We keep hearing from couples in small flats who both work at home and have nowhere left to eat. I want a lift-top double desk: two desks back to back that shut into one dining table for six, two on each long side and one at each end. Open, each person gets a work surface of at least 1.4 m by 430 mm. Shut, the pair must fit a 1.85 by 1.35 m space, with 600 mm of knee height. Nobody should have to clear their work away first. Each person's two 27 inch screens (up to 4 kg and 75 mm deep, with the usual 75 or 100 mm VESA holes for M4 screws) stay set up when it shuts, and each should shift 100 mm sideways without tools. Each desk also needs four 120 V outlets, with the leads out of sight.

One person opens or shuts a desk with no more than 60 N of hand force. The lid has to stay where it's put, up or down, and not slam. Shut, the top of the pair carries 2,000 N, and each work surface carries 400 N. People will lean on an open lid, so allow 200 N on its top edge. Two people have to carry a desk upstairs, so keep each under 55 kg, with legs that come off for delivery.

We're planning on 2,000 pairs a year. They'll sell at around $2,400, so aim for $800 a pair in materials and labour. We're an ordinary mid-sized furniture maker: we machine boards and solid timber, do sheet, tube, bar and press work in metal, and have our own finishing and assembly. Our regular suppliers cover board stock, castings, mouldings, glass, upholstery, electrical goods and hardware.

---

**What the brief fixes**

1. Load cases. Each desk takes half the dining load, 1,000 N, and the worst place for it is the middle of the front edge for the lid, and one end for the legs. The others are 400 N on the work surface and 200 N pushing back an open lid.
2. Plan size. The space allows each desk 675 mm of depth. I use 610 mm, and 1,640 mm of length, which gives 820 mm a diner on the long sides. The pair is 1,640 x 1,220 mm.

**Two table heights in one piece of furniture**

3. Each desk is a shallow tray under a lid. The screens hang from the lid, because a 27 inch screen is about 360 mm high and one standing in the tray would have to be folded by hand every time. Two 18 mm boards, a 75 mm screen and about 20 mm of mount need 131 mm. A 140 mm edge would leave only 9 mm under the screen, too little for a laptop, so the edge is 155 mm deep and leaves 24 mm.
4. Dining tables and desks are both usually about 740 mm high, but these two surfaces lie 137 mm apart. I put them on either side of that height: the work face is at 663 mm and the top at 800 mm. A 740 mm top would leave only 560 mm under the leg frames, short of the 600 mm asked.

**Back to back, with cables between**

5. The lid does not hinge at the very back. At 92° its top leans back about 18 mm past the hinge line, so two lids hinged at the seam would collide. A fixed 98 mm strip carries the hinges and roofs a cable bay between two walls.
6. The inner wall stands 9 mm out under the lid's joint. After the eased edges, 6 mm of ledge bears the shut lid, so table load goes into the ledge and end panels and not the hinges. The work face is 1,604 x 483 mm.
7. A bought four-outlet bar is let 12 mm into the outer wall, which leaves about 80 mm for plugs. A magnetic cover closes the opening, and leads leave through a 12.5 mm gap above it. With the lid open, the screens' leads would show for about 130 mm between screens and gap. A 320 mm fabric sleeve, packed with each desk, ties round the middle of the rail and takes them down into the gap. The mains cord would hang in view below its grommet, so it runs in ducts along under the tray and down a rear post.

**Boards and solid wood**

8. Floor, lid, walls and end panels are plywood, edged with ash and veneered. A solid ash floor would cost more, and at 0.25% for each point of moisture its 590 mm would move about 6 mm over four points. The end panels glued to it would not.
9. Floor and lid are 18 mm thick. At 25 mm they add about 8.5 kg, which uses up the 55 kg limit. The lid's share, 4 kg, adds about 20 N to the lift.
10. Strip, lid lipping and apron are solid ash. The first two take hinge screws in their edges, where plywood would hold them between plies. The apron is the lid's front beam. One that passed the floor's edge with 2 mm would pinch fingers, so it stops 25 mm above the work face and is 94 mm high. 1,000 N at mid-span gives 401 N m, and over the 17,900 mm³ left there by the finger bevel and the hole for the screw that keeps the lid shut, that is 22 MPa.

**A lid that lifts, stays and stops**

11. The lid weighs about 14.5 kg, centred 0.28 m from the hinge, or 40 N m. Two 4 kg screens bring it to 59.7 N m. A plain prop would leave 59.7 / 0.511 = 117 N to the hand, so two gas struts carry part of it.
12. Each strut is 225 N extended and about 327 N shut. Its lever is 54 mm shut and 74 mm open. Shut, the pair gives 36 N m, so with screens fitted weight keeps the lid down without a latch. Lifting takes (59.7 - 35.6) / 0.511 = 47 N with screens.
13. The struts stand rod up, where oil cannot cushion the end of opening, so they are ordered groove damped. They also damp closing. Silicone bumpers meet the lid.
14. Steel stays stop the lid at 92°, with 9 mm of strut stroke left. Using the struts as the stop would put leaning loads on their internal ends. A 200 N push at mid-edge makes 102 N m; with the struts' net 33 N m, over two levers of 41 mm, that is 1,650 N a stay. The stay's 5 mm rivet shank bends to 1,650 x 1.5 / 12.3 = 200 MPa.

**Screens that slide but cannot drop**

15. A 3 mm steel rail runs along the lid on 12 mm spacers. Each VESA plate has hooks behind both rail edges and a felt pad for friction. The slide is level at every lid angle, so weight never drives it and no lock is needed.
16. The plate comes off only where the rail's lower edge has a 4 mm gate. It must rise 3.7 mm to unhook; elsewhere it can rise 0.7 mm.

**Legs that leave the ends free**

17. Corner legs would put the rear pair in the middle of each table end, at the end diner's knees. Two welded tube loops per desk run inward from the front corners at 30° to the desk's end instead, and a low stretcher joins their rear posts. The loops bolt on.
18. A desk used alone tips back at about 50 N on its open lid. Two steel angles with 70 mm legs, packed with each desk, bolt to the inserts that the joining plates would use and hold its back edge against a wall. A 200 N push then bears on the wall with (200 - 50) x 1.31 / 0.8 = 246 N. Until the desk is so fixed or joined, its lid is kept shut: one of the pair's two joining plates is screwed under the tray's front edge, and a 5 x 80 mm screw goes up through it into the apron. A cap closes the apron's hole afterwards.

**Making it at 4,000 desks a year**

- Boards: bought as edged and veneered blanks, routed, bored, stained and lacquered with glue faces masked. No screw, insert or dowel hole comes through to an outer show face.
- Solid ash: planed, routed, bored and mortised. Mortises have round ends for the cutter.
- Loops and stretcher: 1.5 mm tube, sawn, drilled, MIG welded and powder coated. Rivet nuts provide threads that the thin wall cannot.
- Rail, stay brackets and joining plates: laser cut, since 4,000 of each is modest for a die.
- Monitor, stud, anchor and stretcher plates, and the hooks: 8,000 a year each, blanked in dies.
- Stay rods: steel wire with a flattened eye. Swivels: turned from square bar.
- Cable cover: moulded ABS with draft.
- Bought: hinges, struts, ball studs, power bar, cord ducts, sleeves, wall angles, glides, bumpers, magnets, inserts, dowels and screws.

**Putting a pair together**

1. Weld and coat the loops and stretcher; fit rivet nuts and glides.
2. Glue the walls to the floor, fit the power bar, then add end panels and top strip.
3. Glue lipping and apron to the lid; fit hinges and rail.
4. Bolt stretcher, loops and tray together; stick on the cord ducts and push in the cable cover.
5. Hang the lid. Slide on the monitor plates and fit the end screws, then the stays, then the struts.
6. For delivery, screw a joining plate under each desk's front edge to keep its lid shut. On site, set the second desk against the first, then move both plates to the seam and bolt them underneath.

**Check against the brief**

- Space and seating: met, 1,640 x 1,220 mm, two a side and one at each end.
- Work surface: met, 1,604 x 483 mm.
- No clearing away: met for papers, a keyboard and a shut laptop. A 75 mm deep screen leaves 99 - 75 = 24 mm under it, and nothing higher can stay there. A mouse or a cup has to be moved aside, so this stays open until the buyer says whether that will do.
- Knee height: met, 645 mm, and 620 mm under the leg bars.
- Screens: met. About 99 mm of depth, both VESA patterns, and about 120 mm of sideways travel each with two flat-backed 27 inch screens. A 4 kg screen hangs 39 N on its 2 mm steel hooks, which bends them to a few MPa.
- Power: met, four 120 V outlets.
- Leads out of sight: met. Plugs and spare lead are behind the cover, and the sleeve hides the screens' leads from the rail to the cover: the gap lies 280 mm below the open lid's rail, and the sleeve is 320 mm long. The mains cord is in ducts down to 127 mm above the floor. It shows only below that, on its way to the wall, and for a few centimetres where it turns under the tray.
- 2,000 N on the top: met by working for the apron (22 MPa, where ash breaks at about 100), the ledge (about 0.1 MPa) and the legs' top bars (with all load at one end and over an inner bolt hole, 1,900 N x 230 x 390 / 620 over 1,430 mm³ is 192 MPa, under the steel's 235 MPa yield). The tray's glued joints are to be tested.
- 400 N on the work surface: met for strength: 400 N x 1,604 / 4 over 31,900 mm³ is about 5 MPa, and plywood bears over 20. Sag at the unsupported front edge is to be tested.
- Hand force, lifting: to be tested. It is 47 N before seal friction, which may use up the margin.
- Hand force, shutting: missed. Starting the lid down takes (34 - 1.4) / 0.511 = 64 N, and an estimated 70 to 76 N with seal friction. Weaker struts would push lifting over 60 N instead. The struts' lower balls must move back and down to shorten only the open lever, to a place worked out with the stays' swivels, now in the way.
- Stays open and shut: met by working, by strut force and by weight, except shut with no screens fitted, which is to be tested. The margin is thin there: (39.9 - 35.6) / 0.511 = 8 N at the apron holds the lid shut. Struts 39.9 / 35.6 = 1.12 times as strong would lift it, so their force tolerance has to be checked, in a warm room too. Soft closing, about 0.2 m/s at the apron, is an estimate to be tested.
- 200 N on the open lid: missed at a corner by these sums, elsewhere to be tested. At mid-edge the rivet is at 200 MPa, but the stay bracket's foot is about at its 235 MPa yield if its nearer screw takes no share. At a corner one stay sees about 2,500 N. Its rivet would reach 305 MPa and the bracket's foot may bend. The bought hinges also need checking, at about 0.9 kN on each outer one at mid-edge and 1.6 kN on the nearest at a corner. There the stays pull 2,520 and 780 N: a quarter of their sum is 825 N, and their difference adds 1,740 x 0.79 x 0.741 / 1.27 = 800 N, shared by the hinges' distances from the middle. Bracket, rivet and stay eye must be made stronger, sized for the corner push.
- Mass: met. 0.048 m³ of wood at 680 kg/m³ is 32.5 kg; steel and fittings bring a desk to about 47 kg.
- Removable legs: met. Eight M6 bolts free the loops from the tray, and four free the stretcher.
- $800 a pair: not costed. Plywood with solid ash only where needed, two identical desks, and press dies only for parts made 8,000 a year serve it. Suppliers' prices and labour times must be added up before release.

Weak spots still open: the top is 60 mm higher than a usual dining table, and the work face 77 mm lower than a usual desk. I have to ask the buyer whether people can eat and work at those heights. Another: the apron's ends close to 2 mm on the end panels' front edges, so the soft closing must be shown gentle enough for a finger there.

The model that follows does not yet have the stronger stays or the struts' new place. Nor does it show the sleeve, the wall angles, the 5 x 80 mm screw or the cap. The stays, the shutting force, the costing and the buyer's answers hold up its release.

design.py (build123d, millimetres) builds the pieces and their assembly, and ends with product, the parts list, where each made piece names the folder of its shop programs. Its other words: bodies: what moves as one, the first standing still; joins: how the copies of a body hold; joints: a tree, each at 0 in the pose drawn; stops: copies that meet at the end of a range; loops: pins that close a linkage; cables: drawn only; order: each copy with the way it comes from, and how far; show: about six seconds of the product at work; bends: pressed aside as the other moves; carries: the load of its use; yearly: how many are made in a year; spec: the ratings, loads, sizes and flows of such a product. Part 1 of 2:

FILE: design.py
"""Lift-top double desk: two like desks back to back, each with a lid on gas struts and a monitor rail.

Sizes are those of the right-hand desk: x from its back edge to the user, y along it. The other is turned 180 degrees.
"""
from math import atan2, cos, degrees, radians, sin, tan

from build123d import *


# Tray and lid: ash, stained walnut and lacquered. Strip, lipping and apron are solid. The other boards come as plywood blanks
# that are edged with ash and then veneered, so that no ply shows on their outer edges; each is drawn as one solid
VENEER, EDGING = 0.6, 4  # as finished
LENGTH, DEPTH, HEIGHT, EDGE_H = 1640, 610, 800, 155
BOARD, EASE, GAP, APRON_GAP, STRIP_W = 18, 1, 1, 2, 98
OPEN = 92  # degrees
RELIEF, RELIEF_L, RELIEF_OUT = 12, 1400, 1  # 45 degree finger bevel inside the apron; its vee lies just off the edge
TRAY_Z, TRAY_D, TRAY_L = HEIGHT - EDGE_H, DEPTH - BOARD - APRON_GAP, LENGTH - 2 * BOARD
END_H, WALL_H = EDGE_H - BOARD, EDGE_H - 2 * BOARD
APRON_H = WALL_H - 25  # leaves room for fingers over the work face
LID_D, HINGE_X = DEPTH - STRIP_W - GAP, STRIP_W + GAP / 2
LEDGE, INNER_T = 9, 25  # the inner wall stands out under the seam, and bears the shut lid's back edge
WALL_FACE = STRIP_W + LEDGE
WALL_X = (BOARD / 2, STRIP_W - 8)  # the walls' dowels; the outer wall closes the cable bay
LIPPING_W = 45  # the lid's solid back edge holds the hinge screws, and is mortised before it is glued on
DOWEL_D, DOWEL_L, DOWEL_IN_FACE, DOWEL_IN_EDGE = 8, 30, 12, 20
WALL_DOWEL_Y, FLOOR_DOWEL_X = (-660, -220, 220, 660), (50, 215, 380, 545)
APRON_DOWEL_Y, LIPPING_DOWEL_Y, DOWEL_IN_BUTT = range(-760, 761, 380), range(-660, 661, 220), 16
BUMPER_X, BUMPER_D, BUMPER_SEAT, BUMPER_RISE = 560, 8, 5, 1  # clear, in the end panels' top edges
INSERT_D, INSERT_L, INSERT_HOLE, INSERT_DEPTH = 10, 13, 8.5, 14  # screw-in M6
PILOT_4, PILOT_5, PILOT_DEPTH = 2.8, 3.5, 15.5
CLEAR_4, CLEAR_5, CLEAR_6, SINK_4, SINK_5 = 4.5, 5.5, 6.6, 8, 10  # screw holes

# Cable bay
COVER_L, COVER_H, COVER_R, COVER_RIM, COVER_RISE, COVER_RUN = 400, 76, 6, 4, 12, 32
COVER_WALL, DRAFT, BOSS_DRAFT, RIB_DRAFT = 2.5, 2, 1, 0.6
COVER_Z = COVER_H / 2 + 0.5  # its middle, over the work face
NOTCH_L, NOTCH_H, NOTCH_R = 156, 89, 8
HATCH_L, HATCH_H = 330, 66  # opening behind the cover
MAGNET_D, MAGNET_T, MAGNET_SEAT, MAGNET_Y, BOSS_D, BOSS_CORE = 8, 3, 8.3, 178, 11.5, 7
RIB_L, RIB_T, RIB_OUT, RIB_LEAD, RIB_PLAY = 14, 1.6, 6, 3, 0.3  # two ribs locate the cover in the hatch
BAR_L, BAR_D, BAR_H, BAR_Z, BOOT_L, BOOT_X, BOOT_Z = 280, 30, 48, 14, 10, 21, 10  # power bar
BAR_SUNK, BAR_POCKET = 12, (292, 52, 8)  # let into the outer wall, it leaves 80 for plugs and cords behind the cover
BAR_SCREW_Y, BAR_SCREW_Z = 155, 34  # reached through the hatch
GROMMET_AT, GROMMET_D, PLUG_AT, PLUG = (57, 140), 40, (50, 230), (26, 34, 22)

# Concealed hinges, 60 mm. Their links move the lid from shut to open as if it turned about one line at the top of the seam;
# the struts' spare stroke at both ends and the stays' nuts take up the difference
HINGE_Y, HINGE_W, HINGE_SCREW_Y = (-741, -295, 295, 741), 12, 23
HINGE_STEPS, MORTISE_PLAY = ((60, 5), (32, 18.5)), 0.3  # length and depth of ears and body
HINGE_PILOT, HINGE_PILOT_DEPTH = 2.5, 31

# Gas struts of 225 N on 10 mm ball studs. On the lid, x runs from the hinge.
# They stand rod up, so a tapered groove in the tube, not the oil, slows the rising lid before the stays stop it
PLATE_T, FITTING_T, BALL_D, STUD_H = 3, 4, 10, 18
STUD_SHANK, STUD_HOLE, STUD_POCKET = 8, 8.2, (12, 2)  # the studs are riveted over behind their plates
OVAL_L, OVAL_W, OVAL_R, OVAL_X, STUD_SCREW = 46, 26, 10, 340, 15
BALL_AT, SWIVEL_AT = (180, 749), (153, 755)  # x, z on the end panel
ANCHOR_AT, ANCHOR_L, ANCHOR_W = (174, 750), 68, 46  # the plate's outline
ANCHOR_BOLTS = ((171, 763), (171, 737), (198, 750))  # M6 in inserts, spread across the load
TUBE_D, TUBE_TOP, ROD_D, CUP_D, SHANK_L = 18, 225, 8, 16, 20
ROD_L, STUB_L, STROKE, STRUT_FULL = 200, 8, 160, 405  # the last from ball to ball
STRUT_Y = TRAY_L / 2 - FITTING_T - STUD_H

# Lid stays. Their buffers stop the open lid 9 mm before the struts run out; the nuts set the angle
BRACKET_X, BRACKET_W, BRACKET_SCREW_X = (19, 97), 28, (28, 87)
EAR_X, EAR_H, EAR_R, EAR_SLOPE = 35, 16, 6.5, 32
STAY_D, EYE_L, EYE_HOLE, EYE_END, EYE_R, STAY_THREAD = 6, 14, 6.3, 7.5, 5.5, 14
EYE_W, EYE_T = 1.96 * STAY_D, 0.4 * STAY_D  # as hammered flat
SHOULDER_D, SHOULDER_L, PIN_D, PIN_HOLE = 6, 3, 5, 5.1  # the eye's shoulder rivet
SWIVEL_W, SWIVEL_H, SWIVEL_BORE, BUFFER_T, WASHER_T, NUT_GRIP = 12, 7.5, 6.6, 4, 1.6, 9
PIVOT_D, SPIGOT_D, SPIGOT_L, CLIP_POCKET = 10, 9.9, 8, (18, 5)
CLIP_D, CLIP_T, CLIP_GROOVE, CLIP_Z = 8, 1, 1.05, FITTING_T + 0.3
STAY_Y = TRAY_L / 2 - FITTING_T - SWIVEL_H
EAR_Y = STAY_Y + SHOULDER_L / 2  # inner face
BRACKET_Y = EAR_Y - FITTING_T - BRACKET_W / 2

# Monitor rail and plates: VESA 75 and 100, M4.
# Both hooks reach behind the rail all along it, the lower one by 3 even in a gate. A felt pad presses them home and holds
# the plate where it is pushed, with about 50 N. To hang a screen, the lower hook is raised into a gate, the top is pressed in
# and let down. Weight keeps it down, and outside the gates the rail's edge bars raising it.
RAIL_L, RAIL_W, RAIL_R, RAIL_X = 1510, 55, 8, 253
SPACER_D, SPACER_H = 8, 12  # room to tilt a flat-backed 27 inch screen by the 6.5 degrees that hanging takes
RAIL_SCREWS = [(0, 0), (15, -222), (15, 222), (15, -454), (-15, -454), (15, 454), (-15, 454)]
STOP_Y, STOP_HEAD, GATE_Y, GATE_DEPTH = 743, 10, (145, 295), 4
VESA, VESA_HOLE, LOBE_R, WAIST, LOBE_W, MOUNT_Y = (75, 100), 5, 8, 48, 23, 350
SHEET_T, TAB_AT, TAB_L, TAB_PLAY = 2, (29, 25), 12, 0.2  # the hooks' tabs end just under the plate's face
UPPER_HOOK_L, LOWER_HOOK_L = 116, 140
UPPER_LIP, LOWER_LIP, HOOK_R, LIP_R = 4, 8, 1, 2
HOOK_PLAY = 0.3  # the rail's edge rides in the upper hook's bend, this far from web and lip
PAD, PAD_SQUEEZE = (36, 40, 4), 0.8
CHANNEL = HOOK_PLAY + PLATE_T + PAD[2] - PAD_SQUEEZE  # from the lips to the plate
HOOK_X = TAB_AT[0] - SHEET_T / 2  # the webs' inner faces

# Base: welded loops of 50 x 25 tube
LEG_W, LEG_T, LEG_R, GLIDE_H, GLIDE_D, GLIDE_IN = 50, 25, 2, 7, 20, 25
LEG_WALL = 1.5
LOOP_L, LOOP_AT, LOOP_ANGLE = 620, (36, 468), 30
LOOP_H = TRAY_Z - GLIDE_H
LEG_BOLT_X, LEG_HOLE, KEY_HOLE, NUT_HOLE, NUT_SINK = (70, 230, 390, 550), 7, 13, 9, 10
TIE_H, TIE_BOLT_Z = 115, (50, 95)  # the stretcher's end plates
STRETCHER_X = LOOP_AT[0] - PLATE_T * cos(radians(LOOP_ANGLE))
STRETCHER_L = 2 * (LOOP_AT[1] - PLATE_T * sin(radians(LOOP_ANGLE)))
VENT_D = 4
CLAMP_L, CLAMP_W, CLAMP_X, CLAMP_Y, CLAMP_SLOT = 130, 30, 50, 640, 12  # joining plates under the seam
KEEPER_DEPTH = 35  # until then a joining plate under the front edge, with a 5 x 80 screw into the apron, keeps the lid shut
DUCT_L, DUCT_W, DUCT_H, DUCT_WALL, DUCT_Y = 240, 16, 12, 1.2, 175  # for the mains cord, under the tray and down a rear post

SIDES = (-1, 1)
DOWN, FRONT, BACK = Rot(180, 0, 0), Rot(0, 90, 0), Rot(0, -90, 0)  # z turned to -z, +x, -x
TOWARD = {s: Rot(-90 * s, 0, 0) for s in SIDES}  # z turned to -y, +y
ON_FLOOR = (Align.CENTER, Align.CENTER, Align.MIN)
HANGING = (Align.CENTER, Align.CENTER, Align.MAX)
FROM_BACK = (Align.MIN, Align.CENTER, Align.MIN)

LID = Pos(HINGE_X, 0, HEIGHT) * Rot(0, -OPEN, 0)
UNDER_LID = LID * Pos(0, 0, -BOARD) * DOWN
LOOPS = {s: Pos(LOOP_AT[0], s * LOOP_AT[1], GLIDE_H) * Rot(0, 0, s * LOOP_ANGLE) for s in SIDES}
INSERT_AT = [tuple((LOOPS[s] * Pos(x, 0, 0)).position)[:2] for s in SIDES for x in LEG_BOLT_X]
INSERT_AT += [(CLAMP_X, s * CLAMP_Y) for s in SIDES]
LID_INSERT_AT = [(RAIL_X, s * STOP_Y) for s in SIDES] + [(x, s * BRACKET_Y) for x in BRACKET_SCREW_X[::-1] for s in SIDES]


def reach(foot, lid_x, lid_z):
    """Length and lean of a strut or stay, from its foot on the end panel to its head under the open lid."""
    arm = (UNDER_LID * Pos(lid_x, 0, lid_z)).position - Vector(foot[0], 0, foot[1])
    return arm.length, degrees(atan2(arm.X, arm.Z))


STRUT_L, STRUT_LEAN = reach(BALL_AT, OVAL_X, FITTING_T + STUD_H)
STAY_REACH, STAY_LEAN = reach(SWIVEL_AT, EAR_X, EAR_H)
STAY_L = STAY_REACH + SWIVEL_W / 2 + BUFFER_T + WASHER_T + NUT_GRIP  # from the eye to the tail


def holes(places, d, depth=None):
    with Locations(*places):
        Hole(d / 2, depth)


def sunk_holes(places, d=CLEAR_4, head=SINK_4):
    with Locations(*places):
        CounterSinkHole(d / 2, head / 2, counter_sink_angle=90)


def hinge_block(play=MORTISE_PLAY):
    """A hinge's mortise or, without play, its body: round-ended steps below z = 0."""
    with BuildPart() as block:
        for length, depth in HINGE_STEPS:
            with BuildSketch():
                SlotOverall(length + play, HINGE_W + play, rotation=90)
            extrude(amount=-depth)
    return block.part


def hinge_screws(places):
    return [p * Pos(0, s * HINGE_SCREW_Y, 0) for p in places for s in SIDES]


# Wooden pieces

def make_floor():
    with BuildPart() as floor:
        Box(TRAY_D, TRAY_L, BOARD, align=FROM_BACK)
        chamfer(floor.edges().filter_by(Axis.Y).group_by(Axis.X)[-1], EASE)
        holes([(x, y, BOARD) for x in WALL_X for y in WALL_DOWEL_Y], DOWEL_D, DOWEL_IN_FACE)
        holes([Pos(x, s * TRAY_L / 2, BOARD / 2) * TOWARD[s] for x in FLOOR_DOWEL_X for s in SIDES], DOWEL_D, DOWEL_IN_EDGE)
        holes([Pos(x, y, 0) * DOWN for x, y in INSERT_AT], INSERT_HOLE, INSERT_DEPTH)
        holes([(*GROMMET_AT, BOARD)], GROMMET_D)
        holes([Pos(DEPTH - BOARD / 2 - 2 * CLAMP_X, 0, 0) * DOWN], PILOT_5, PILOT_DEPTH)
    return floor.part


def make_end_panel(side):
    with BuildPart() as panel:
        Box(TRAY_D, BOARD, END_H, align=FROM_BACK)
        chamfer(panel.edges() - panel.edges().filter_by(Axis.Y), EASE)

        def inside(x, z):
            return Pos(x, -side * BOARD / 2, z) * TOWARD[-side]
        holes([inside(x, BOARD / 2) for x in FLOOR_DOWEL_X], DOWEL_D, DOWEL_IN_FACE)
        holes([inside(x, BOARD + WALL_H / 2) for x in WALL_X], DOWEL_D, DOWEL_IN_FACE)
        holes([inside(x, z - TRAY_Z) for x, z in ANCHOR_BOLTS], INSERT_HOLE, INSERT_DEPTH)
        for (x, z), pocket in ((BALL_AT, STUD_POCKET), (SWIVEL_AT, CLIP_POCKET)):
            holes([inside(x, z - TRAY_Z)], *pocket)
        holes([(BUMPER_X, 0, END_H)], BUMPER_D, BUMPER_SEAT)
    return panel.part


def wall_board(thickness, face):
    """Its dowels lie on x = 0, and its front face at x = face."""
    with BuildPart() as wall:
        with Locations((face - thickness, 0, 0)):
            Box(thickness, TRAY_L, WALL_H, align=FROM_BACK)
        holes([Pos(0, y, z) * way for y in WALL_DOWEL_Y for z, way in ((0, DOWN), (WALL_H, Rot()))], DOWEL_D, DOWEL_IN_EDGE)
        holes([Pos(0, s * TRAY_L / 2, WALL_H / 2) * TOWARD[s] for s in SIDES], DOWEL_D, DOWEL_IN_EDGE)
    return wall.part


def make_outer_wall():
    with BuildPart() as wall:
        add(wall_board(BOARD, BOARD / 2))
        with BuildSketch(Plane.YZ.offset(BOARD / 2)):
            with Locations((0, BAR_Z + BAR_H / 2)):
                RectangleRounded(*BAR_POCKET)
        extrude(amount=-BAR_SUNK, mode=Mode.SUBTRACT)
        holes([Pos(BOARD / 2, s * BAR_SCREW_Y, BAR_Z + BAR_SCREW_Z) * FRONT for s in SIDES], PILOT_4, PILOT_DEPTH)
    return wall.part


def make_inner_wall():
    face = WALL_FACE - WALL_X[1]
    with BuildPart() as wall:
        add(wall_board(INNER_T, face))
        chamfer(wall.faces().sort_by(Axis.X)[-1].edges().sort_by(Axis.Z)[-1], EASE)
        with BuildSketch(Plane.YZ):
            RectangleRounded(HATCH_L, 2 * HATCH_H, NOTCH_R)
            RectangleRounded(NOTCH_L, 2 * NOTCH_H, NOTCH_R)
        extrude(amount=INNER_T, both=True, mode=Mode.SUBTRACT)
        holes([Pos(face, s * MAGNET_Y, COVER_Z) * FRONT for s in SIDES], MAGNET_SEAT, MAGNET_T)
    return wall.part


def make_top_strip():
    mortises = [Pos(STRIP_W, y, BOARD / 2) * FRONT for y in HINGE_Y]
    with BuildPart() as strip:
        Box(STRIP_W, LENGTH, BOARD, align=FROM_BACK)
        chamfer(strip.faces().sort_by(Axis.Z)[-1].edges(), EASE)
        holes([Pos(x, y, 0) * DOWN for x in WALL_X for y in WALL_DOWEL_Y], DOWEL_D, DOWEL_IN_FACE)
        with Locations(*mortises):
            add(hinge_block(), mode=Mode.SUBTRACT)
        holes(hinge_screws(mortises), HINGE_PILOT, HINGE_PILOT_DEPTH)
    return strip.part


def lid_board(start, end, way):
    """The lid's panel or lipping, lying shut with its origin on the hinge line; `way` points to the glued joint."""
    joint = Pos(GAP / 2 + LIPPING_W, 0, -BOARD / 2)
    with BuildPart() as board:
        with Locations((GAP / 2 + start, 0, -BOARD)):
            Box(end - start, LENGTH, BOARD, align=FROM_BACK)
        glued = board.faces().sort_by_distance(joint.position)[0]
        chamfer(board.edges() - board.edges().filter_by(Axis.Z) - glued.edges(), EASE)
        holes([joint * Pos(0, y, 0) * way for y in LIPPING_DOWEL_Y], DOWEL_D, DOWEL_IN_BUTT)
    return board.part


def under_lid(points):
    return [Pos(x, y, -BOARD) * DOWN for x, y in points]


def make_lid():
    with BuildPart() as lid:
        add(lid_board(LIPPING_W, LID_D, BACK))
        holes(under_lid((DEPTH - HINGE_X - BOARD / 2, y) for y in APRON_DOWEL_Y), DOWEL_D, DOWEL_IN_FACE)
        holes(under_lid((RAIL_X + x, y) for x, y in RAIL_SCREWS), PILOT_4, PILOT_DEPTH)
        holes(under_lid((OVAL_X + k * STUD_SCREW, s * STRUT_Y) for k in SIDES for s in SIDES), PILOT_5, PILOT_DEPTH)
        holes(under_lid(LID_INSERT_AT[:4]), INSERT_HOLE, INSERT_DEPTH)
        holes(under_lid((OVAL_X, s * STRUT_Y) for s in SIDES), *STUD_POCKET)
    return lid.part


def make_lipping():
    mortises = [Pos(GAP / 2, y, -BOARD / 2) * BACK for y in HINGE_Y]
    with BuildPart() as lipping:
        add(lid_board(0, LIPPING_W, FRONT))
        holes(under_lid(LID_INSERT_AT[4:]), INSERT_HOLE, INSERT_DEPTH)
        with Locations(*mortises):
            add(hinge_block(), mode=Mode.SUBTRACT)
        holes(hinge_screws(mortises), HINGE_PILOT, HINGE_PILOT_DEPTH)
    return lipping.part


def make_apron():
    with BuildPart() as apron:
        Box(BOARD, LENGTH, APRON_H, align=FROM_BACK)
        chamfer(apron.faces().sort_by(Axis.X)[-1].edges(), EASE)
        with BuildSketch(Plane.YZ):
            with Locations((0, -RELIEF_OUT)):
                SlotCenterToCenter(RELIEF_L, 2 * (RELIEF + RELIEF_OUT))
        extrude(amount=RELIEF + RELIEF_OUT / 2, taper=45, mode=Mode.SUBTRACT)
        holes([(BOARD / 2, y, APRON_H) for y in APRON_DOWEL_Y], DOWEL_D, DOWEL_IN_EDGE)
        holes([Pos(BOARD / 2, 0, 0) * DOWN], PILOT_5, KEEPER_DEPTH)
    return apron.part


# Base

def mitred_tube(length):
    """Leg tube along x, mitred at both ends; its long, outer face lies on z = 0."""
    with BuildPart() as tube:
        with BuildSketch(Plane.YZ):
            with Locations((0, LEG_T / 2)):
                RectangleRounded(LEG_W, LEG_T, LEG_R)
                RectangleRounded(LEG_W - 2 * LEG_WALL, LEG_T - 2 * LEG_WALL, LEG_R - LEG_WALL, mode=Mode.SUBTRACT)
        extrude(amount=length)
        split(bisect_by=Plane((0, 0, 0), z_dir=(1, 0, -1)))
        split(bisect_by=Plane((length, 0, 0), z_dir=(-1, 0, -1)))
    return tube.part


def nut_seats(xs):
    with Locations(*[Pos(x, 0, 0) * DOWN for x in xs]):
        CounterSinkHole(NUT_HOLE / 2, NUT_SINK / 2, 2 * LEG_WALL, 90)


def make_front_post():
    return mitred_tube(LOOP_H)


def make_rear_post():
    with BuildPart() as post:
        add(mitred_tube(LOOP_H))
        nut_seats(TIE_BOLT_Z)
    return post.part


def make_foot_bar():
    with BuildPart() as bar:
        add(mitred_tube(LOOP_L))
        nut_seats((GLIDE_IN, LOOP_L - GLIDE_IN))
    return bar.part


def make_top_bar():
    """The bolts bear inside the tube; their heads pass through the key holes."""
    with BuildPart() as bar:
        add(mitred_tube(LOOP_L))
        holes([(x, 0, LEG_T) for x in LEG_BOLT_X], KEY_HOLE, 2 * LEG_WALL)
        holes([(x, 0, LEG_T) for x in LEG_BOLT_X], LEG_HOLE)
    return bar.part


def make_stretcher():
    """Square tube along y, cut to lie against the rear posts."""
    with BuildPart() as tube:
        with BuildSketch(Plane.XZ):
            RectangleRounded(LEG_T, LEG_T, LEG_R)
            RectangleRounded(LEG_T - 2 * LEG_WALL, LEG_T - 2 * LEG_WALL, LEG_R - LEG_WALL, mode=Mode.SUBTRACT)
        extrude(amount=STRETCHER_L, both=True)
        for s in SIDES:
            split(bisect_by=Plane((0, s * STRETCHER_L / 2, 0), z_dir=(-1, -s * tan(radians(LOOP_ANGLE)), 0)))
        holes([Pos(0, 0, -LEG_T / 2) * DOWN], VENT_D, 2 * LEG_WALL)
    return tube.part

def make_stretcher_plate():
    with BuildPart() as plate:
        with BuildSketch():
            with Locations((TIE_H / 2, 0)):
                RectangleRounded(TIE_H, LEG_W, LEG_R)
        extrude(amount=PLATE_T)
        holes([(z, 0, PLATE_T) for z in TIE_BOLT_Z], CLEAR_6)
    return plate.part


def make_joining_plate():
    with BuildPart() as plate:
        with BuildSketch():
            SlotOverall(CLAMP_L, CLAMP_W)
            with GridLocations(2 * CLAMP_X, 0, 2, 1):
                SlotOverall(CLAMP_SLOT, LEG_HOLE, mode=Mode.SUBTRACT)
        extrude(amount=PLATE_T)
    return plate.part


# Monitor mount

def make_rail():
    """The gates in its lower edge end in 45 degree ramps, which lead a cocked hook out."""
    edge, (near, far), deep = -RAIL_W / 2, GATE_Y, GATE_DEPTH
    with BuildPart() as rail:
        with BuildSketch() as strip:
            RectangleRounded(RAIL_W, RAIL_L, RAIL_R)
            with Locations(*[(edge, s * (near + far) / 2) for s in SIDES]):
                Trapezoid(far - near + 2 * deep, deep, 45, rotation=-90, align=(Align.CENTER, Align.MIN), mode=Mode.SUBTRACT)
            fillet(strip.vertices().filter_by_position(Axis.Y, -2 * far, 2 * far), LIP_R)
        extrude(amount=PLATE_T)
        sunk_holes([(x, y, PLATE_T) for x, y in RAIL_SCREWS])
        holes([(0, s * STOP_Y, PLATE_T) for s in SIDES], CLEAR_6)
    return rail.part


def make_monitor_plate():
    tip = VESA[1] / 2 + LOBE_R
    root = WAIST - LOBE_W
    lobe = [(WAIST, root), (tip, tip - LOBE_W), (tip, tip), (tip - LOBE_W, tip), (root, WAIST)]
    with BuildPart() as plate:
        with BuildSketch() as blank:
            Polygon(*[Vector(p).rotate(Axis.Z, a) for a in range(0, 360, 90) for p in lobe], align=None)
            fillet(blank.vertices(), LOBE_R)
            for pitch in VESA:
                with GridLocations(pitch, pitch, 2, 2):
                    Circle(VESA_HOLE / 2, mode=Mode.SUBTRACT)
            with GridLocations(2 * TAB_AT[0], 2 * TAB_AT[1], 2, 2):
                SlotCenterToCenter(TAB_L, SHEET_T + TAB_PLAY, rotation=90, mode=Mode.SUBTRACT)
        extrude(amount=SHEET_T)
    return plate.part


def hook_tabs():
    with BuildSketch() as tabs:
        with GridLocations(2 * TAB_AT[1], 0, 2, 1):
            Rectangle(TAB_L, SHEET_T - TAB_PLAY, align=(Align.CENTER, Align.MAX))
    return tabs.sketch

def make_hook(length, lip):
    """An angle along x. Its web lies on z = 0 with the tabs toward -y; the lip's rounded ends lead it past the spacers."""
    t = SHEET_T
    with BuildPart() as hook:
        with BuildSketch(Plane.YZ) as section:
            Polygon((0, 0), (CHANNEL + t, 0), (CHANNEL + t, t + lip), (CHANNEL, t + lip), (CHANNEL, t), (0, t), align=None)
            for corner, r in (((CHANNEL, t), HOOK_R), ((CHANNEL + t, 0), HOOK_R + t)):
                fillet(section.vertices().sort_by_distance(corner)[0], r)
        extrude(amount=length / 2, both=True)
        fillet(hook.edges().filter_by(Axis.Y).group_by(Axis.Z)[-1], LIP_R)
        extrude(hook_tabs(), t, dir=(0, 0, 1))
    return hook.part


def make_friction_pad():
    """Drawn at its free thickness."""
    with BuildPart() as pad:
        with BuildSketch():
            RectangleRounded(PAD[0], PAD[1], 3)
        extrude(amount=PAD[2])
    return pad.part


# Strut and stay fittings

def make_stud_plate():
    """An oval of four arcs."""
    side_r = ((OVAL_L / 2 - OVAL_R)**2 + (OVAL_W / 2)**2 - OVAL_R**2) / (OVAL_W - 2 * OVAL_R)
    with BuildPart() as plate:
        with BuildSketch() as blank:
            with Locations((0, OVAL_W / 2 - side_r)):
                Circle(side_r)
            with Locations((0, side_r - OVAL_W / 2)):
                Circle(side_r, mode=Mode.INTERSECT)
            fillet(blank.vertices().filter_by_position(Axis.Y, -0.1, 0.1), OVAL_R)
        extrude(amount=FITTING_T)
        sunk_holes([(s * STUD_SCREW, 0, FITTING_T) for s in SIDES], CLEAR_5, SINK_5)
        holes([(0, 0, FITTING_T)], STUD_HOLE)
    return plate.part


def make_anchor_plate():
    """Carries the strut's lower ball stud and the stay's swivel; y is up, and either face goes on the end panel."""
    with BuildPart() as plate:
        with BuildSketch():
            SlotOverall(ANCHOR_L, ANCHOR_W)
            for points, d in ((ANCHOR_BOLTS, CLEAR_6), ([BALL_AT], STUD_HOLE), ([SWIVEL_AT], PIVOT_D)):
                with Locations(*[Vector(p) - Vector(ANCHOR_AT) for p in points]):
                    Circle(d / 2, mode=Mode.SUBTRACT)
        extrude(amount=FITTING_T)
    return plate.part


def bracket_foot():
    with BuildSketch() as foot:
        with Locations((sum(BRACKET_X) / 2 - EAR_X, 0)):
            RectangleRounded(BRACKET_X[1] - BRACKET_X[0], BRACKET_W, 2.5)
        with Locations(*[(x - EAR_X, 0) for x in BRACKET_SCREW_X]):
            Circle(CLEAR_6 / 2, mode=Mode.SUBTRACT)
    return foot.sketch


def bracket_ear():
    """The ear from the end of its bend up; y is the height over the lid."""
    root, apex = 2 * FITTING_T, EAR_H + EAR_R / sin(radians(EAR_SLOPE))
    half = (apex - root) * tan(radians(EAR_SLOPE))
    with BuildSketch() as ear:
        Polygon((-half, root), (half, root), (0, apex), align=None)
        fillet(ear.vertices().sort_by(Axis.Y)[-1], EAR_R)
    return ear.sketch


def make_stay_bracket(side):
    """Foot on z = 0; the ear is bent up along the edge that lies toward side * y."""
    ear = bracket_ear()
    with BuildPart() as bracket:
        extrude(bracket_foot(), FITTING_T, dir=(0, 0, 1))
        with BuildSketch(Plane.YZ):
            with Locations((BRACKET_W / 2, 2 * FITTING_T)):
                Circle(2 * FITTING_T)
                Circle(FITTING_T, mode=Mode.SUBTRACT)
                Rectangle(2 * FITTING_T, 2 * FITTING_T, align=(Align.MIN, Align.MAX), mode=Mode.INTERSECT)
        extrude(amount=ear.bounding_box().max.X, both=True)
        extrude(Plane.XZ.offset(BRACKET_Y - EAR_Y) * ear, FITTING_T, dir=(0, 1, 0))
        holes([Pos(0, EAR_Y - BRACKET_Y, EAR_H) * TOWARD[-1]], PIN_HOLE)
    return bracket.part if side > 0 else mirror(bracket.part, Plane.XZ)


def make_stay_rod():
    """Wire with a hammered eye at the origin and an M6 tail toward -z."""
    flat_end = EYE_END - EYE_L
    with BuildPart() as rod:
        with BuildSketch(Plane.XY.offset(flat_end)):
            Rectangle(EYE_W, EYE_T)
        with BuildSketch(Plane.XY.offset(flat_end - 1.2 * STAY_D)):
            Circle(STAY_D / 2)
        loft()
        extrude(rod.faces().sort_by(Axis.Z)[-1], EYE_L)
        extrude(rod.faces().sort_by(Axis.Z)[0], STAY_L + flat_end - 1.2 * STAY_D)
        fillet(rod.edges().filter_by(Axis.Y).group_by(Axis.Z)[-1], EYE_R)
        holes([TOWARD[1]], EYE_HOLE)
    return rod.part


def make_swivel():
    """Turns in the anchor plate, held by an E-clip behind it; the stay rod slides through its square head, the buffer's seat."""
    with BuildPart() as swivel:
        Box(SWIVEL_W, SWIVEL_W, 2 * SWIVEL_H, align=ON_FLOOR)
        Cylinder(SPIGOT_D / 2, SPIGOT_L, align=HANGING)
        with BuildSketch(Plane.XY.offset(-CLIP_Z)):
            Circle(PIVOT_D / 2)
            Circle(CLIP_D / 2, mode=Mode.SUBTRACT)
        extrude(amount=-CLIP_GROOVE, mode=Mode.SUBTRACT)
        holes([Pos(0, 0, SWIVEL_H) * TOWARD[1]], SWIVEL_BORE)
    return swivel.part


# Cable cover

def pillow(inset):
    """The cover's cushion: an arch across it, cut by an arch at each end."""
    half_l, half_h = COVER_L / 2 - COVER_RIM, COVER_H / 2 - COVER_RIM
    arch_r, end_r = [(run**2 + COVER_RISE**2) / (2 * COVER_RISE) for run in (half_h, COVER_RUN)]
    top = COVER_WALL + COVER_RISE
    with BuildPart() as cushion:
        with BuildSketch(Plane.XZ):
            with Locations((0, top - arch_r)):
                Circle(arch_r - inset)
        extrude(amount=COVER_L, both=True)
        with BuildSketch(Plane.YZ):
            with Locations((0, top - end_r)):
                SlotCenterToCenter(2 * (half_l - COVER_RUN), 2 * (end_r - inset) + 0.2)
        extrude(amount=COVER_H, both=True, mode=Mode.INTERSECT)
        split(bisect_by=Plane.XY.offset(0 if inset else COVER_WALL))
    return cushion.part


def cover_outside():
    with BuildPart() as cover:
        with BuildSketch():
            RectangleRounded(COVER_H, COVER_L, COVER_R)
        extrude(amount=COVER_WALL, taper=DRAFT)
        add(pillow(0))
    return cover.part


def cover_rib():
    """Hangs from the cushion's crown; its outer corner is cut back as a lead-in."""
    end, top = HATCH_L / 2 - RIB_PLAY, COVER_RISE + 1
    with BuildPart() as rib:
        with BuildSketch(Plane.XY.offset(top)):
            with Locations((0, end - RIB_L / 2)):
                Rectangle(RIB_T, RIB_L)
        extrude(amount=-top - RIB_OUT, taper=RIB_DRAFT)
        chamfer(rib.edges().group_by(Axis.Z)[0].sort_by(Axis.Y)[-1], RIB_LEAD)
    return rib.part


def make_cable_cover():
    """A hollow cushion with a cored boss for a magnet, and a rib that enters the hatch, at each end."""
    bosses = [(0, s * MAGNET_Y) for s in SIDES]
    lean = COVER_RISE * tan(radians(BOSS_DRAFT))
    with BuildPart() as cover:
        add(cover_outside())
        with BuildPart(mode=Mode.SUBTRACT):
            add(pillow(COVER_WALL))
            with Locations(*bosses):
                add(turned((BOSS_CORE / 2, 0), (BOSS_D / 2, 0), (BOSS_D / 2 + lean, COVER_RISE), (BOSS_CORE / 2 - lean, COVER_RISE)),
                    mode=Mode.SUBTRACT)
        holes([Pos(x, y, 0) * DOWN for x, y in bosses], MAGNET_SEAT, MAGNET_T)
        add([cover_rib().rotate(Axis.Z, a) for a in (0, 180)])
    return cover.part


# Bought parts, modelled simply

def turned(*profile):
    """A round part from its half section, as (radius, z) points."""
    with BuildPart() as part:
        with BuildSketch(Plane.XZ):
            Polygon(*profile, align=None)
        revolve(axis=Axis.Z)
    return part.part


def ring(outer, bore, height):
    return turned((bore / 2, 0), (outer / 2, 0), (outer / 2, height), (bore / 2, height))


def make_wood_screw(d, length):
    with BuildPart() as screw:
        add(turned((0, 0), (d, 0), (d / 2, -d / 2), (d / 2, 1.2 * d - length), (0.15, -length), (0, -length)))
        with BuildSketch():
            Rectangle(d, d / 5)
            Rectangle(d / 5, d)
        extrude(amount=-d / 3, mode=Mode.SUBTRACT)
    return screw.part


def make_screw(d, length, head_d, head_h, round_off, key):
    """Socket screw; the head bears on z = 0."""
    with BuildPart() as screw:
        Cylinder(head_d / 2, head_h, align=ON_FLOOR)
        fillet(screw.edges().sort_by(Axis.Z)[-1], round_off)
        Cylinder(d / 2, length, align=HANGING)
        with BuildSketch(Plane.XY.offset(head_h)):
            RegularPolygon(key / 2, 6, major_radius=False)
        extrude(amount=-0.55 * head_h, mode=Mode.SUBTRACT)
    return screw.part


def make_button_screw(length):
    return make_screw(6, length, 10.5, 3.3, 2.7, 4)


def riveted_tail(d, top, grip):
    """Half section of a shank that passes a sheet below z = top and is riveted over."""
    end = top - grip
    return (0, end - 1.2), (d / 2 + 0.5, end - 1.2), (d / 2 + 1, end), (d / 2, end), (d / 2, top)


def make_stay_pin():
    r = SHOULDER_D / 2
    return turned(*riveted_tail(PIN_D, -SHOULDER_L, FITTING_T), (r, -SHOULDER_L), (r, 0), (4.5, 0), (4.5, 1), (3, 2.5), (0, 3))


def make_hinge_half():
    """Body and links of one half of a concealed hinge, about the line that the lid turns on."""
    face = Pos(-GAP / 2, 0, -BOARD / 2) * FRONT
    link_t, link_y, link_r, link_sweep = 3, (-7.5, -1.5, 4.5), (6, 14.5), 55
    with BuildPart() as half:
        add(face * hinge_block(0))
        with Locations(*[face * Pos(0, -y, 0) for y in link_y]):
            Box(BOARD, link_t, 13, align=HANGING, mode=Mode.SUBTRACT)
        with BuildSketch(*[Pos(0, y, 0) * Rot(90, 0, -100) for y in link_y]):
            Circle(link_r[1], arc_size=link_sweep + 10, align=None)
            Circle(link_r[0], mode=Mode.SUBTRACT)
        extrude(amount=link_t / 2 - 0.1, both=True)
        sunk_holes(hinge_screws([face]), 3.7, 7)
    return half.part


def make_ball_stud():
    with BuildPart() as stud:
        add(turned(*riveted_tail(STUD_SHANK, 0, FITTING_T), (6.5, 0), (6.5, 3), (4, 4.5), (3, 13), (3, STUD_H), (0, STUD_H)))
        with Locations((0, 0, STUD_H)):
            Sphere(BALL_D / 2)
    return stud.part


def make_ball_joint():
    """The cup lies at the origin, open toward +y, and snaps over the ball; its tapped shank points to +z."""
    with BuildPart() as joint:
        Sphere(CUP_D / 2, rotation=(90, 0, 0))
        Cylinder(5, SHANK_L, align=ON_FLOOR)
        split(bisect_by=Plane.XZ.offset(-5.5))
        Sphere(BALL_D / 2 + 0.05, rotation=(90, 0, 0), mode=Mode.SUBTRACT)
        with Locations(TOWARD[1]):
            Cylinder(BALL_D / 2 - 0.3, CUP_D, align=ON_FLOOR, mode=Mode.SUBTRACT)
        holes([(0, 0, SHANK_L)], 6, STUB_L + 2)  # M6
    return joint.part


def strut_half(*profile):
    """Tube or rod on its M6 stub, measured from the middle of its ball."""
    return turned((0, SHANK_L - STUB_L), (3, SHANK_L - STUB_L), (3, SHANK_L), *profile)


def make_strut_tube():
    r, bore, crease = TUBE_D / 2, ROD_D / 2 + 0.05, TUBE_TOP - 18
    return strut_half((r - 2, SHANK_L), (r, SHANK_L + 2), (r, crease - 2), (r - 1, crease), (r, crease + 2), (r, TUBE_TOP - 1),
                      (r - 1, TUBE_TOP), (bore, TUBE_TOP), (bore, SHANK_L + 6), (0, SHANK_L + 6))


def make_strut_rod():
    return strut_half((ROD_D / 2, SHANK_L), (ROD_D / 2, ROD_L), (0, ROD_L))


def make_stay_nut():
    with BuildPart() as nut:
        with BuildSketch():
            RegularPolygon(5, 6, major_radius=False)
        extrude(amount=5.2)
        with Locations((0, 0, 5.2)):
            Cone(4.7, 4, 1.8, align=ON_FLOOR)
        holes([DOWN], STAY_D)
    return nut.part


def make_e_clip():
    with BuildPart() as clip:
        add(ring(2 * CLIP_D, CLIP_D, CLIP_T))
        Box(2 * CLIP_D, 6.5, 4 * CLIP_T, align=(Align.MIN, Align.CENTER, Align.CENTER), mode=Mode.SUBTRACT)
    return clip.part


def make_rivet_nut():
    """Drawn without the bulge that setting raises inside the tube"""
    return turned((3, 0), (NUT_SINK / 2, 0), (NUT_HOLE / 2, -0.5), (NUT_HOLE / 2, -14), (3, -14))


def make_glide():
    r = GLIDE_D / 2
    return turned((0, GLIDE_H), (r - 1.5, GLIDE_H), (r, GLIDE_H - 1.5), (r, 0), (3, 0), (3, -15), (0, -15))


def make_bumper():
    r = BUMPER_D / 2
    return turned((0, -BUMPER_SEAT), (r, -BUMPER_SEAT), (r, 0), (r / 2, BUMPER_RISE), (0, BUMPER_RISE))


def make_grommet():
    r, barb = GROMMET_D / 2 - 0.1, -BOARD - 0.5
    return turned((r - 1.2, 2), (r + 4, 2), (r + 4, 0), (r, 0), (r, barb), (r + 0.7, barb), (r - 0.4, barb - 3), (r - 1.2, barb - 3))


def make_power_bar():
    """Its back lies on x = 0 and its ears on the wall; four NEMA 5-15 outlets and three USB ports face +x."""
    face = Plane.YZ.offset(BAR_D).shift_origin((BAR_D, 0, BAR_H / 2))
    with BuildPart() as bar:
        Box(BAR_D, BAR_L, BAR_H, align=FROM_BACK)
        fillet(bar.edges().filter_by(Axis.Y).group_by(Axis.X)[-1], 4)
        with Locations(Pos(BAR_SUNK, 0, BAR_SCREW_Z) * FRONT):
            Box(16, 2 * BAR_SCREW_Y + 16, PLATE_T, align=ON_FLOOR)
        with Locations(*[Pos(BAR_SUNK + PLATE_T, s * BAR_SCREW_Y, BAR_SCREW_Z) * FRONT for s in SIDES]):
            CounterSinkHole(CLEAR_4 / 2, SINK_4 / 2, PLATE_T, 90)
        with Locations(Pos(BOOT_X, BAR_L / 2, BOOT_Z) * TOWARD[1]):
            Cone(7, 5.5, BOOT_L, align=ON_FLOOR)  # the cord's strain relief
        with BuildSketch(face):
            with Locations((-35, 0)), GridLocations(50, 0, 4, 1):
                with GridLocations(12.7, 0, 2, 1):
                    Rectangle(2, 8)
                with Locations((0, -12)):
                    Circle(2.6)
            with Locations((100, 0)), GridLocations(18, 0, 3, 1):
                Rectangle(5, 12.5)
        extrude(amount=-10, mode=Mode.SUBTRACT)
    return bar.part


def make_plug():
    with BuildPart() as plug:
        Box(*PLUG, align=ON_FLOOR)
        fillet(plug.edges().filter_by(Axis.Y), 4)
        with BuildSketch(Plane.XZ.offset(-PLUG[1] / 2)):
            with Locations((-6.35, 6), (6.35, 6)):
                Rectangle(1.5, 6.3)
            with Locations((0, 17)):
                Circle(2.4)
        extrude(amount=-16)
    return plug.part


def make_cord_duct():
    """Lies along x with its sticky back on z = 0; the snap-on lid is drawn as one with it."""
    with BuildPart() as duct:
        with BuildSketch(Plane.YZ):
            with Locations((0, DUCT_H / 2)):
                Rectangle(DUCT_W, DUCT_H)
                Rectangle(DUCT_W - 2 * DUCT_WALL, DUCT_H - 2 * DUCT_WALL, mode=Mode.SUBTRACT)
        extrude(amount=DUCT_L)
    return duct.part


# Where the copies of each piece lie on one desk

def on_end(side, at, off=0):
    """A place at x, z inside an end panel, with z pointing inward."""
    return Pos(at[0], side * (TRAY_L / 2 - off), at[1]) * TOWARD[-side]


DESKS = (Rot(), Rot(0, 0, 180))
WORK_Z, STRIP_Z, DOWEL_IN = TRAY_Z + BOARD, HEIGHT - BOARD, DOWEL_IN_FACE - 1
APRON = LID * Pos(DEPTH - HINGE_X - BOARD, 0, -BOARD - APRON_H)
COVER = Pos(WALL_FACE, 0, WORK_Z + COVER_Z) * FRONT
POWER_BAR = Pos(BOARD - BAR_SUNK, 0, WORK_Z + BAR_Z)
RAIL = UNDER_LID * Pos(RAIL_X, 0, SPACER_H)
MOUNTS = [RAIL * Pos(RAIL_W / 2 + HOOK_PLAY - HOOK_X, -s * MOUNT_Y, CHANNEL - HOOK_PLAY) for s in SIDES]
HOOK = Plane((HOOK_X + SHEET_T, 0, 0), x_dir=(0, 1, 0), z_dir=(-1, 0, 0)).location
OVALS = [UNDER_LID * Pos(OVAL_X, -s * STRUT_Y, 0) for s in SIDES]
BRACKETS = [UNDER_LID * Pos(EAR_X, -s * BRACKET_Y, 0) for s in SIDES]
STRUTS = [Pos(BALL_AT[0], s * STRUT_Y, BALL_AT[1]) * Rot(0, STRUT_LEAN, 0) for s in SIDES]
TUBES = [p * Rot(0, 0, 90 - 90 * s) for p, s in zip(STRUTS, SIDES)]
RODS = [p * Pos(0, 0, STRUT_L) * Rot(0, 0, -90) * DOWN for p in STRUTS]
STAYS = [Pos(SWIVEL_AT[0], s * STAY_Y, SWIVEL_AT[1]) * Rot(0, STAY_LEAN, 0) for s in SIDES]
BUFFERS = [p * DOWN * Pos(0, 0, SWIVEL_W / 2) for p in STAYS]
SWIVELS = [p * TOWARD[-s] * Pos(0, 0, -SWIVEL_H) for p, s in zip(STAYS, SIDES)]
REAR_POSTS = [LOOPS[s] * BACK * DOWN for s in SIDES]
TIES = [LOOPS[s] * BACK for s in SIDES]
GLIDES = [LOOPS[s] * Pos(x, 0, 0) * DOWN for s in SIDES for x in (GLIDE_IN, LOOP_L - GLIDE_IN)]
MAGNETS = [COVER * Pos(0, s * MAGNET_Y, 0) for s in SIDES]

PLACES = {
    "Floor": [Pos(0, 0, TRAY_Z)],
    "Left end panel": [Pos(0, -(LENGTH - BOARD) / 2, TRAY_Z)],
    "Right end panel": [Pos(0, (LENGTH - BOARD) / 2, TRAY_Z)],
    "Outer wall": [Pos(WALL_X[0], 0, WORK_Z)],
    "Inner wall": [Pos(WALL_X[1], 0, WORK_Z)],
    "Top strip": [Pos(0, 0, STRIP_Z)],
    "Lid": [LID],
    "Lipping": [LID],
    "Apron": [APRON],

    "Dowel": [Pos(x, y, WORK_Z - DOWEL_IN) for x in WALL_X for y in WALL_DOWEL_Y]
    + [Pos(x, y, STRIP_Z + DOWEL_IN) * DOWN for x in WALL_X for y in WALL_DOWEL_Y]
    + [Pos(x, s * (TRAY_L / 2 + DOWEL_IN), z) * TOWARD[-s] for s in SIDES
       for x, z in [(x, TRAY_Z + BOARD / 2) for x in FLOOR_DOWEL_X] + [(x, WORK_Z + WALL_H / 2) for x in WALL_X]]
    + [APRON * Pos(BOARD / 2, y, APRON_H + DOWEL_IN) * DOWN for y in APRON_DOWEL_Y]
    + [LID * Pos(GAP / 2 + LIPPING_W - DOWEL_L / 2, y, -BOARD / 2) * FRONT for y in LIPPING_DOWEL_Y],
    "Insert": [Pos(x, y, TRAY_Z) for x, y in INSERT_AT] + [on_end(s, at) * DOWN for s in SIDES for at in ANCHOR_BOLTS]
    + [LID * Pos(x, y, -BOARD) for x, y in LID_INSERT_AT],
    "Bumper": [Pos(BUMPER_X, s * (LENGTH - BOARD) / 2, STRIP_Z) for s in SIDES],
    "Cable cover": [COVER],
    "Magnet": MAGNETS + [m * DOWN for m in MAGNETS],
    "Power bar": [POWER_BAR],
    "Bar screw": [POWER_BAR * Pos(BAR_SUNK + PLATE_T, s * BAR_SCREW_Y, BAR_SCREW_Z) * FRONT for s in SIDES],
    "Plug": [Pos(*PLUG_AT, WORK_Z)],
    "Grommet": [Pos(*GROMMET_AT, WORK_Z)],
    "Cord duct": [Pos(LOOP_AT[0], DUCT_Y, TRAY_Z) * Rot(0, 0, 90) * DOWN]
    + [TIES[1] * Pos(TIE_H + 5 + i * DUCT_L, 0, 0) for i in (0, 1)],
    "Hinge body": [Pos(HINGE_X, y, HEIGHT) for y in HINGE_Y],
    "Hinge leaf": [LID * Pos(0, y, 0) * Rot(0, 0, 180) for y in HINGE_Y],
    "Hinge screw": hinge_screws([Pos(STRIP_W, y, HEIGHT - BOARD / 2) * FRONT for y in HINGE_Y]
                                + [LID * Pos(GAP / 2, y, -BOARD / 2) * BACK for y in HINGE_Y]),
    "Rail": [RAIL],
    "Rail spacer": [RAIL * Pos(x, y, -SPACER_H) for x, y in RAIL_SCREWS],
    "End spacer": [RAIL * Pos(0, s * STOP_Y, -SPACER_H) for s in SIDES],
    "Rail screw": [RAIL * Pos(x, y, PLATE_T) for x, y in RAIL_SCREWS],
    "Stop screw": [RAIL * Pos(0, -s * STOP_Y, PLATE_T) for s in SIDES],
    "Monitor plate": MOUNTS,
    "Upper hook": [m * HOOK for m in MOUNTS],
    "Lower hook": [m * Rot(0, 0, 180) * HOOK for m in MOUNTS],
    "Friction pad": [m * DOWN for m in MOUNTS],
    "Stud plate": OVALS,
    "Anchor plate": [on_end(-1, ANCHOR_AT, FITTING_T) * DOWN, on_end(1, ANCHOR_AT)],
    "Ball stud": [p * Pos(0, 0, FITTING_T) for p in OVALS] + [on_end(s, BALL_AT, FITTING_T) for s in SIDES],

    "Plate screw": [p * Pos(s * STUD_SCREW, 0, FITTING_T) for p in OVALS for s in SIDES],
    "Anchor bolt": [on_end(s, at, FITTING_T) for s in SIDES for at in ANCHOR_BOLTS],
    "Strut tube": TUBES,
    "Strut rod": RODS,
    "Ball joint": TUBES + RODS,
    "Left stay bracket": BRACKETS[:1],
    "Right stay bracket": BRACKETS[1:],
    "Bracket screw": [p * Pos(x - EAR_X, 0, FITTING_T) for p in BRACKETS for x in BRACKET_SCREW_X],
    "Stay pin": [p * Pos(0, -s * SHOULDER_L / 2, STAY_REACH) * TOWARD[-s] for p, s in zip(STAYS, SIDES)],
    "Stay rod": [p * Pos(0, 0, STAY_REACH) for p in STAYS],
    "Buffer": BUFFERS,
    "Stay washer": [p * Pos(0, 0, BUFFER_T) for p in BUFFERS],
    "Stay nut": [p * Pos(0, 0, BUFFER_T + WASHER_T) for p in BUFFERS],
    "Swivel": SWIVELS,
    "Clip": [p * Pos(0, 0, -CLIP_Z - CLIP_T) for p in SWIVELS],
    "Foot bar": [LOOPS[s] for s in SIDES],
    "Top bar": [LOOPS[s] * Pos(0, 0, LOOP_H) * DOWN for s in SIDES],
    "Rear post": REAR_POSTS,
    "Front post": [LOOPS[s] * Pos(LOOP_L, 0, 0) * BACK for s in SIDES],
    "Stretcher": [Pos(STRETCHER_X, 0, GLIDE_H + LEG_T / 2)],
    "Stretcher plate": TIES,
    "Rivet nut": GLIDES + [p * Pos(z, 0, 0) for p in TIES for z in TIE_BOLT_Z],
    "Glide": GLIDES,
    "Leg bolt": [Pos(x, y, TRAY_Z - LEG_WALL) * DOWN for x, y in INSERT_AT[:-2]],
    "Plate bolt": [p * Pos(z, 0, PLATE_T) for p in TIES for z in TIE_BOLT_Z]
    + [Pos(x, y, TRAY_Z - PLATE_T) * DOWN for x, y in INSERT_AT[-2:]],
}


def on_both(name, piece):
    return [desk * place * piece for desk in DESKS for place in PLACES[name]]


if __name__ == "__main__":
    assembly = Compound(children=[
        *on_both("Floor", make_floor()),  # Floor
        *on_both("Left end panel", make_end_panel(-1)),  # Left end panel
        *on_both("Right end panel", make_end_panel(1)),  # Right end panel
        *on_both("Outer wall", make_outer_wall()),  # Outer wall
        *on_both("Inner wall", make_inner_wall()),  # Inner wall
        *on_both("Top strip", make_top_strip()),  # Top strip
        *on_both("Lid", make_lid()),  # Lid
        *on_both("Lipping", make_lipping()),  # Lipping
        *on_both("Apron", make_apron()),  # Apron
        *on_both("Foot bar", make_foot_bar()),  # Foot bar
        *on_both("Top bar", make_top_bar()),  # Top bar
        *on_both("Rear post", make_rear_post()),  # Rear post
        *on_both("Front post", make_front_post()),  # Front post
        *on_both("Stretcher", make_stretcher()),  # Stretcher
        *on_both("Stretcher plate", make_stretcher_plate()),  # Stretcher plate
        *[Pos(0, s * CLAMP_Y, TRAY_Z - PLATE_T) * make_joining_plate() for s in SIDES],  # Joining plate
        *on_both("Rail", make_rail()),  # Rail
        *on_both("Monitor plate", make_monitor_plate()),  # Monitor plate
        *on_both("Upper hook", make_hook(UPPER_HOOK_L, UPPER_LIP)),  # Upper hook
        *on_both("Lower hook", make_hook(LOWER_HOOK_L, LOWER_LIP)),  # Lower hook
        *on_both("Friction pad", make_friction_pad()),  # Friction pad
        *on_both("Stud plate", make_stud_plate()),  # Stud plate
        *on_both("Anchor plate", make_anchor_plate()),  # Anchor plate
        *on_both("Left stay bracket", make_stay_bracket(1)),  # Left stay bracket
        *on_both("Right stay bracket", make_stay_bracket(-1)),  # Right stay bracket
        *on_both("Stay rod", make_stay_rod()),  # Stay rod
        *on_both("Swivel", make_swivel()),  # Swivel
        *on_both("Cable cover", make_cable_cover()),  # Cable cover
        *on_both("Hinge body", make_hinge_half()),  # Hinge body
        *on_both("Hinge leaf", make_hinge_half()),  # Hinge leaf
        *on_both("Strut tube", make_strut_tube()),  # Strut tube
        *on_both("Strut rod", make_strut_rod()),  # Strut rod
        *on_both("Ball joint", make_ball_joint()),  # Ball joint
        *on_both("Ball stud", make_ball_stud()),  # Ball stud
        *on_both("Power bar", make_power_bar()),  # Power bar
        *on_both("Plug", make_plug()),  # Plug
        *on_both("Grommet", make_grommet()),  # Grommet
        *on_both("Cord duct", make_cord_duct()),  # Cord duct
        *on_both("Glide", make_glide()),  # Glide
        *on_both("Bumper", make_bumper()),  # Bumper
        *on_both("Magnet", turned((0, 0), (MAGNET_D / 2, 0), (MAGNET_D / 2, MAGNET_T), (0, MAGNET_T))),  # Magnet
        *on_both("Dowel", Cylinder(DOWEL_D / 2 - 0.03, DOWEL_L, align=ON_FLOOR)),  # Dowel
        *on_both("Insert", ring(INSERT_D, 6, INSERT_L)),  # Insert
        *on_both("Rivet nut", make_rivet_nut()),  # Rivet nut
        *on_both("Rail spacer", ring(SPACER_D, 4.3, SPACER_H)),  # Rail spacer
        *on_both("End spacer", ring(12, 6.4, SPACER_H)),  # End spacer
        *on_both("Buffer", ring(SWIVEL_W, STAY_D, BUFFER_T)),  # Buffer
        *on_both("Stay washer", ring(12, 6.4, WASHER_T)),  # Stay washer
        *on_both("Stay nut", make_stay_nut()),  # Stay nut
        *on_both("Clip", make_e_clip()),  # Clip
        *on_both("Hinge screw", make_wood_screw(3.5, 30)),  # Hinge screw
        *on_both("Rail screw", make_wood_screw(4, 30)),  # Rail screw
        *on_both("Plate screw", make_wood_screw(5, 19)),  # Plate screw
        *on_both("Bar screw", make_wood_screw(4, 16)),  # Bar screw
        *on_both("Bracket screw", make_button_screw(16)),  # Bracket screw
        *on_both("Anchor bolt", make_button_screw(16)),  # Anchor bolt
        *on_both("Stop screw", make_screw(6, 25, STOP_HEAD, 6, 0.5, 5)),  # Stop screw
        *on_both("Stay pin", make_stay_pin()),  # Stay pin
        *on_both("Leg bolt", make_button_screw(12)),  # Leg bolt
        *on_both("Plate bolt", make_button_screw(16)),  # Plate bolt
    ])


# How the product goes together and moves

def made(material, finish, *names):
    return {n: {"folder": n.lower().replace(" ", "_"), "material": material, "finish": finish} for n in names}


def thread(d, pitch, z0, z1, male=True):
    return {"male": male, "d": d, "pitch": pitch, "from": [0, 0, z0], "to": [0, 0, z1]}


def bought(name, material, finish, *threads, **more):
    return {"bought": name, "material": material, "finish": finish, **({"threads": list(threads)} if threads else {}), **more}


BLACK, BLACK_STEEL, BLACK_PLASTIC = "black paint", "blackened steel", "black plastic"
HINGE_UNIT = "concealed hinge 60 x 12"
STRUT_UNIT = ("soft-close gas strut 8/18, M6 ends, 365 long, stroke 160, 225 N rising 1.5 times, groove damped for use rod up, "
              "opening at 50 mm/s over the last 30, closing at 20 mm/s over the last 80")
STUB = thread(6, 1, SHANK_L, SHANK_L - STUB_L)
PIECES = {
    **made("plywood", "walnut", "Floor", "Left end panel", "Right end panel", "Outer wall", "Inner wall", "Lid"),
    **made("ash", "walnut", "Top strip", "Lipping", "Apron"),
    **made("mild steel S235", BLACK, "Foot bar", "Top bar", "Rear post", "Front post", "Stretcher", "Stretcher plate",
           "Joining plate", "Rail", "Left stay bracket", "Right stay bracket"),
    **made("steel DC01", BLACK, "Monitor plate", "Upper hook", "Lower hook"),
    **made("felt", "black felt", "Friction pad"),  # soft wool felt, 0.18 g/cm3
    **made("structural steel S355", BLACK, "Stud plate", "Anchor plate"),
    **made("mild steel S235", "chrome", "Stay rod"),
    **made("free-cutting steel 11SMnPb30", BLACK_STEEL, "Swivel"),
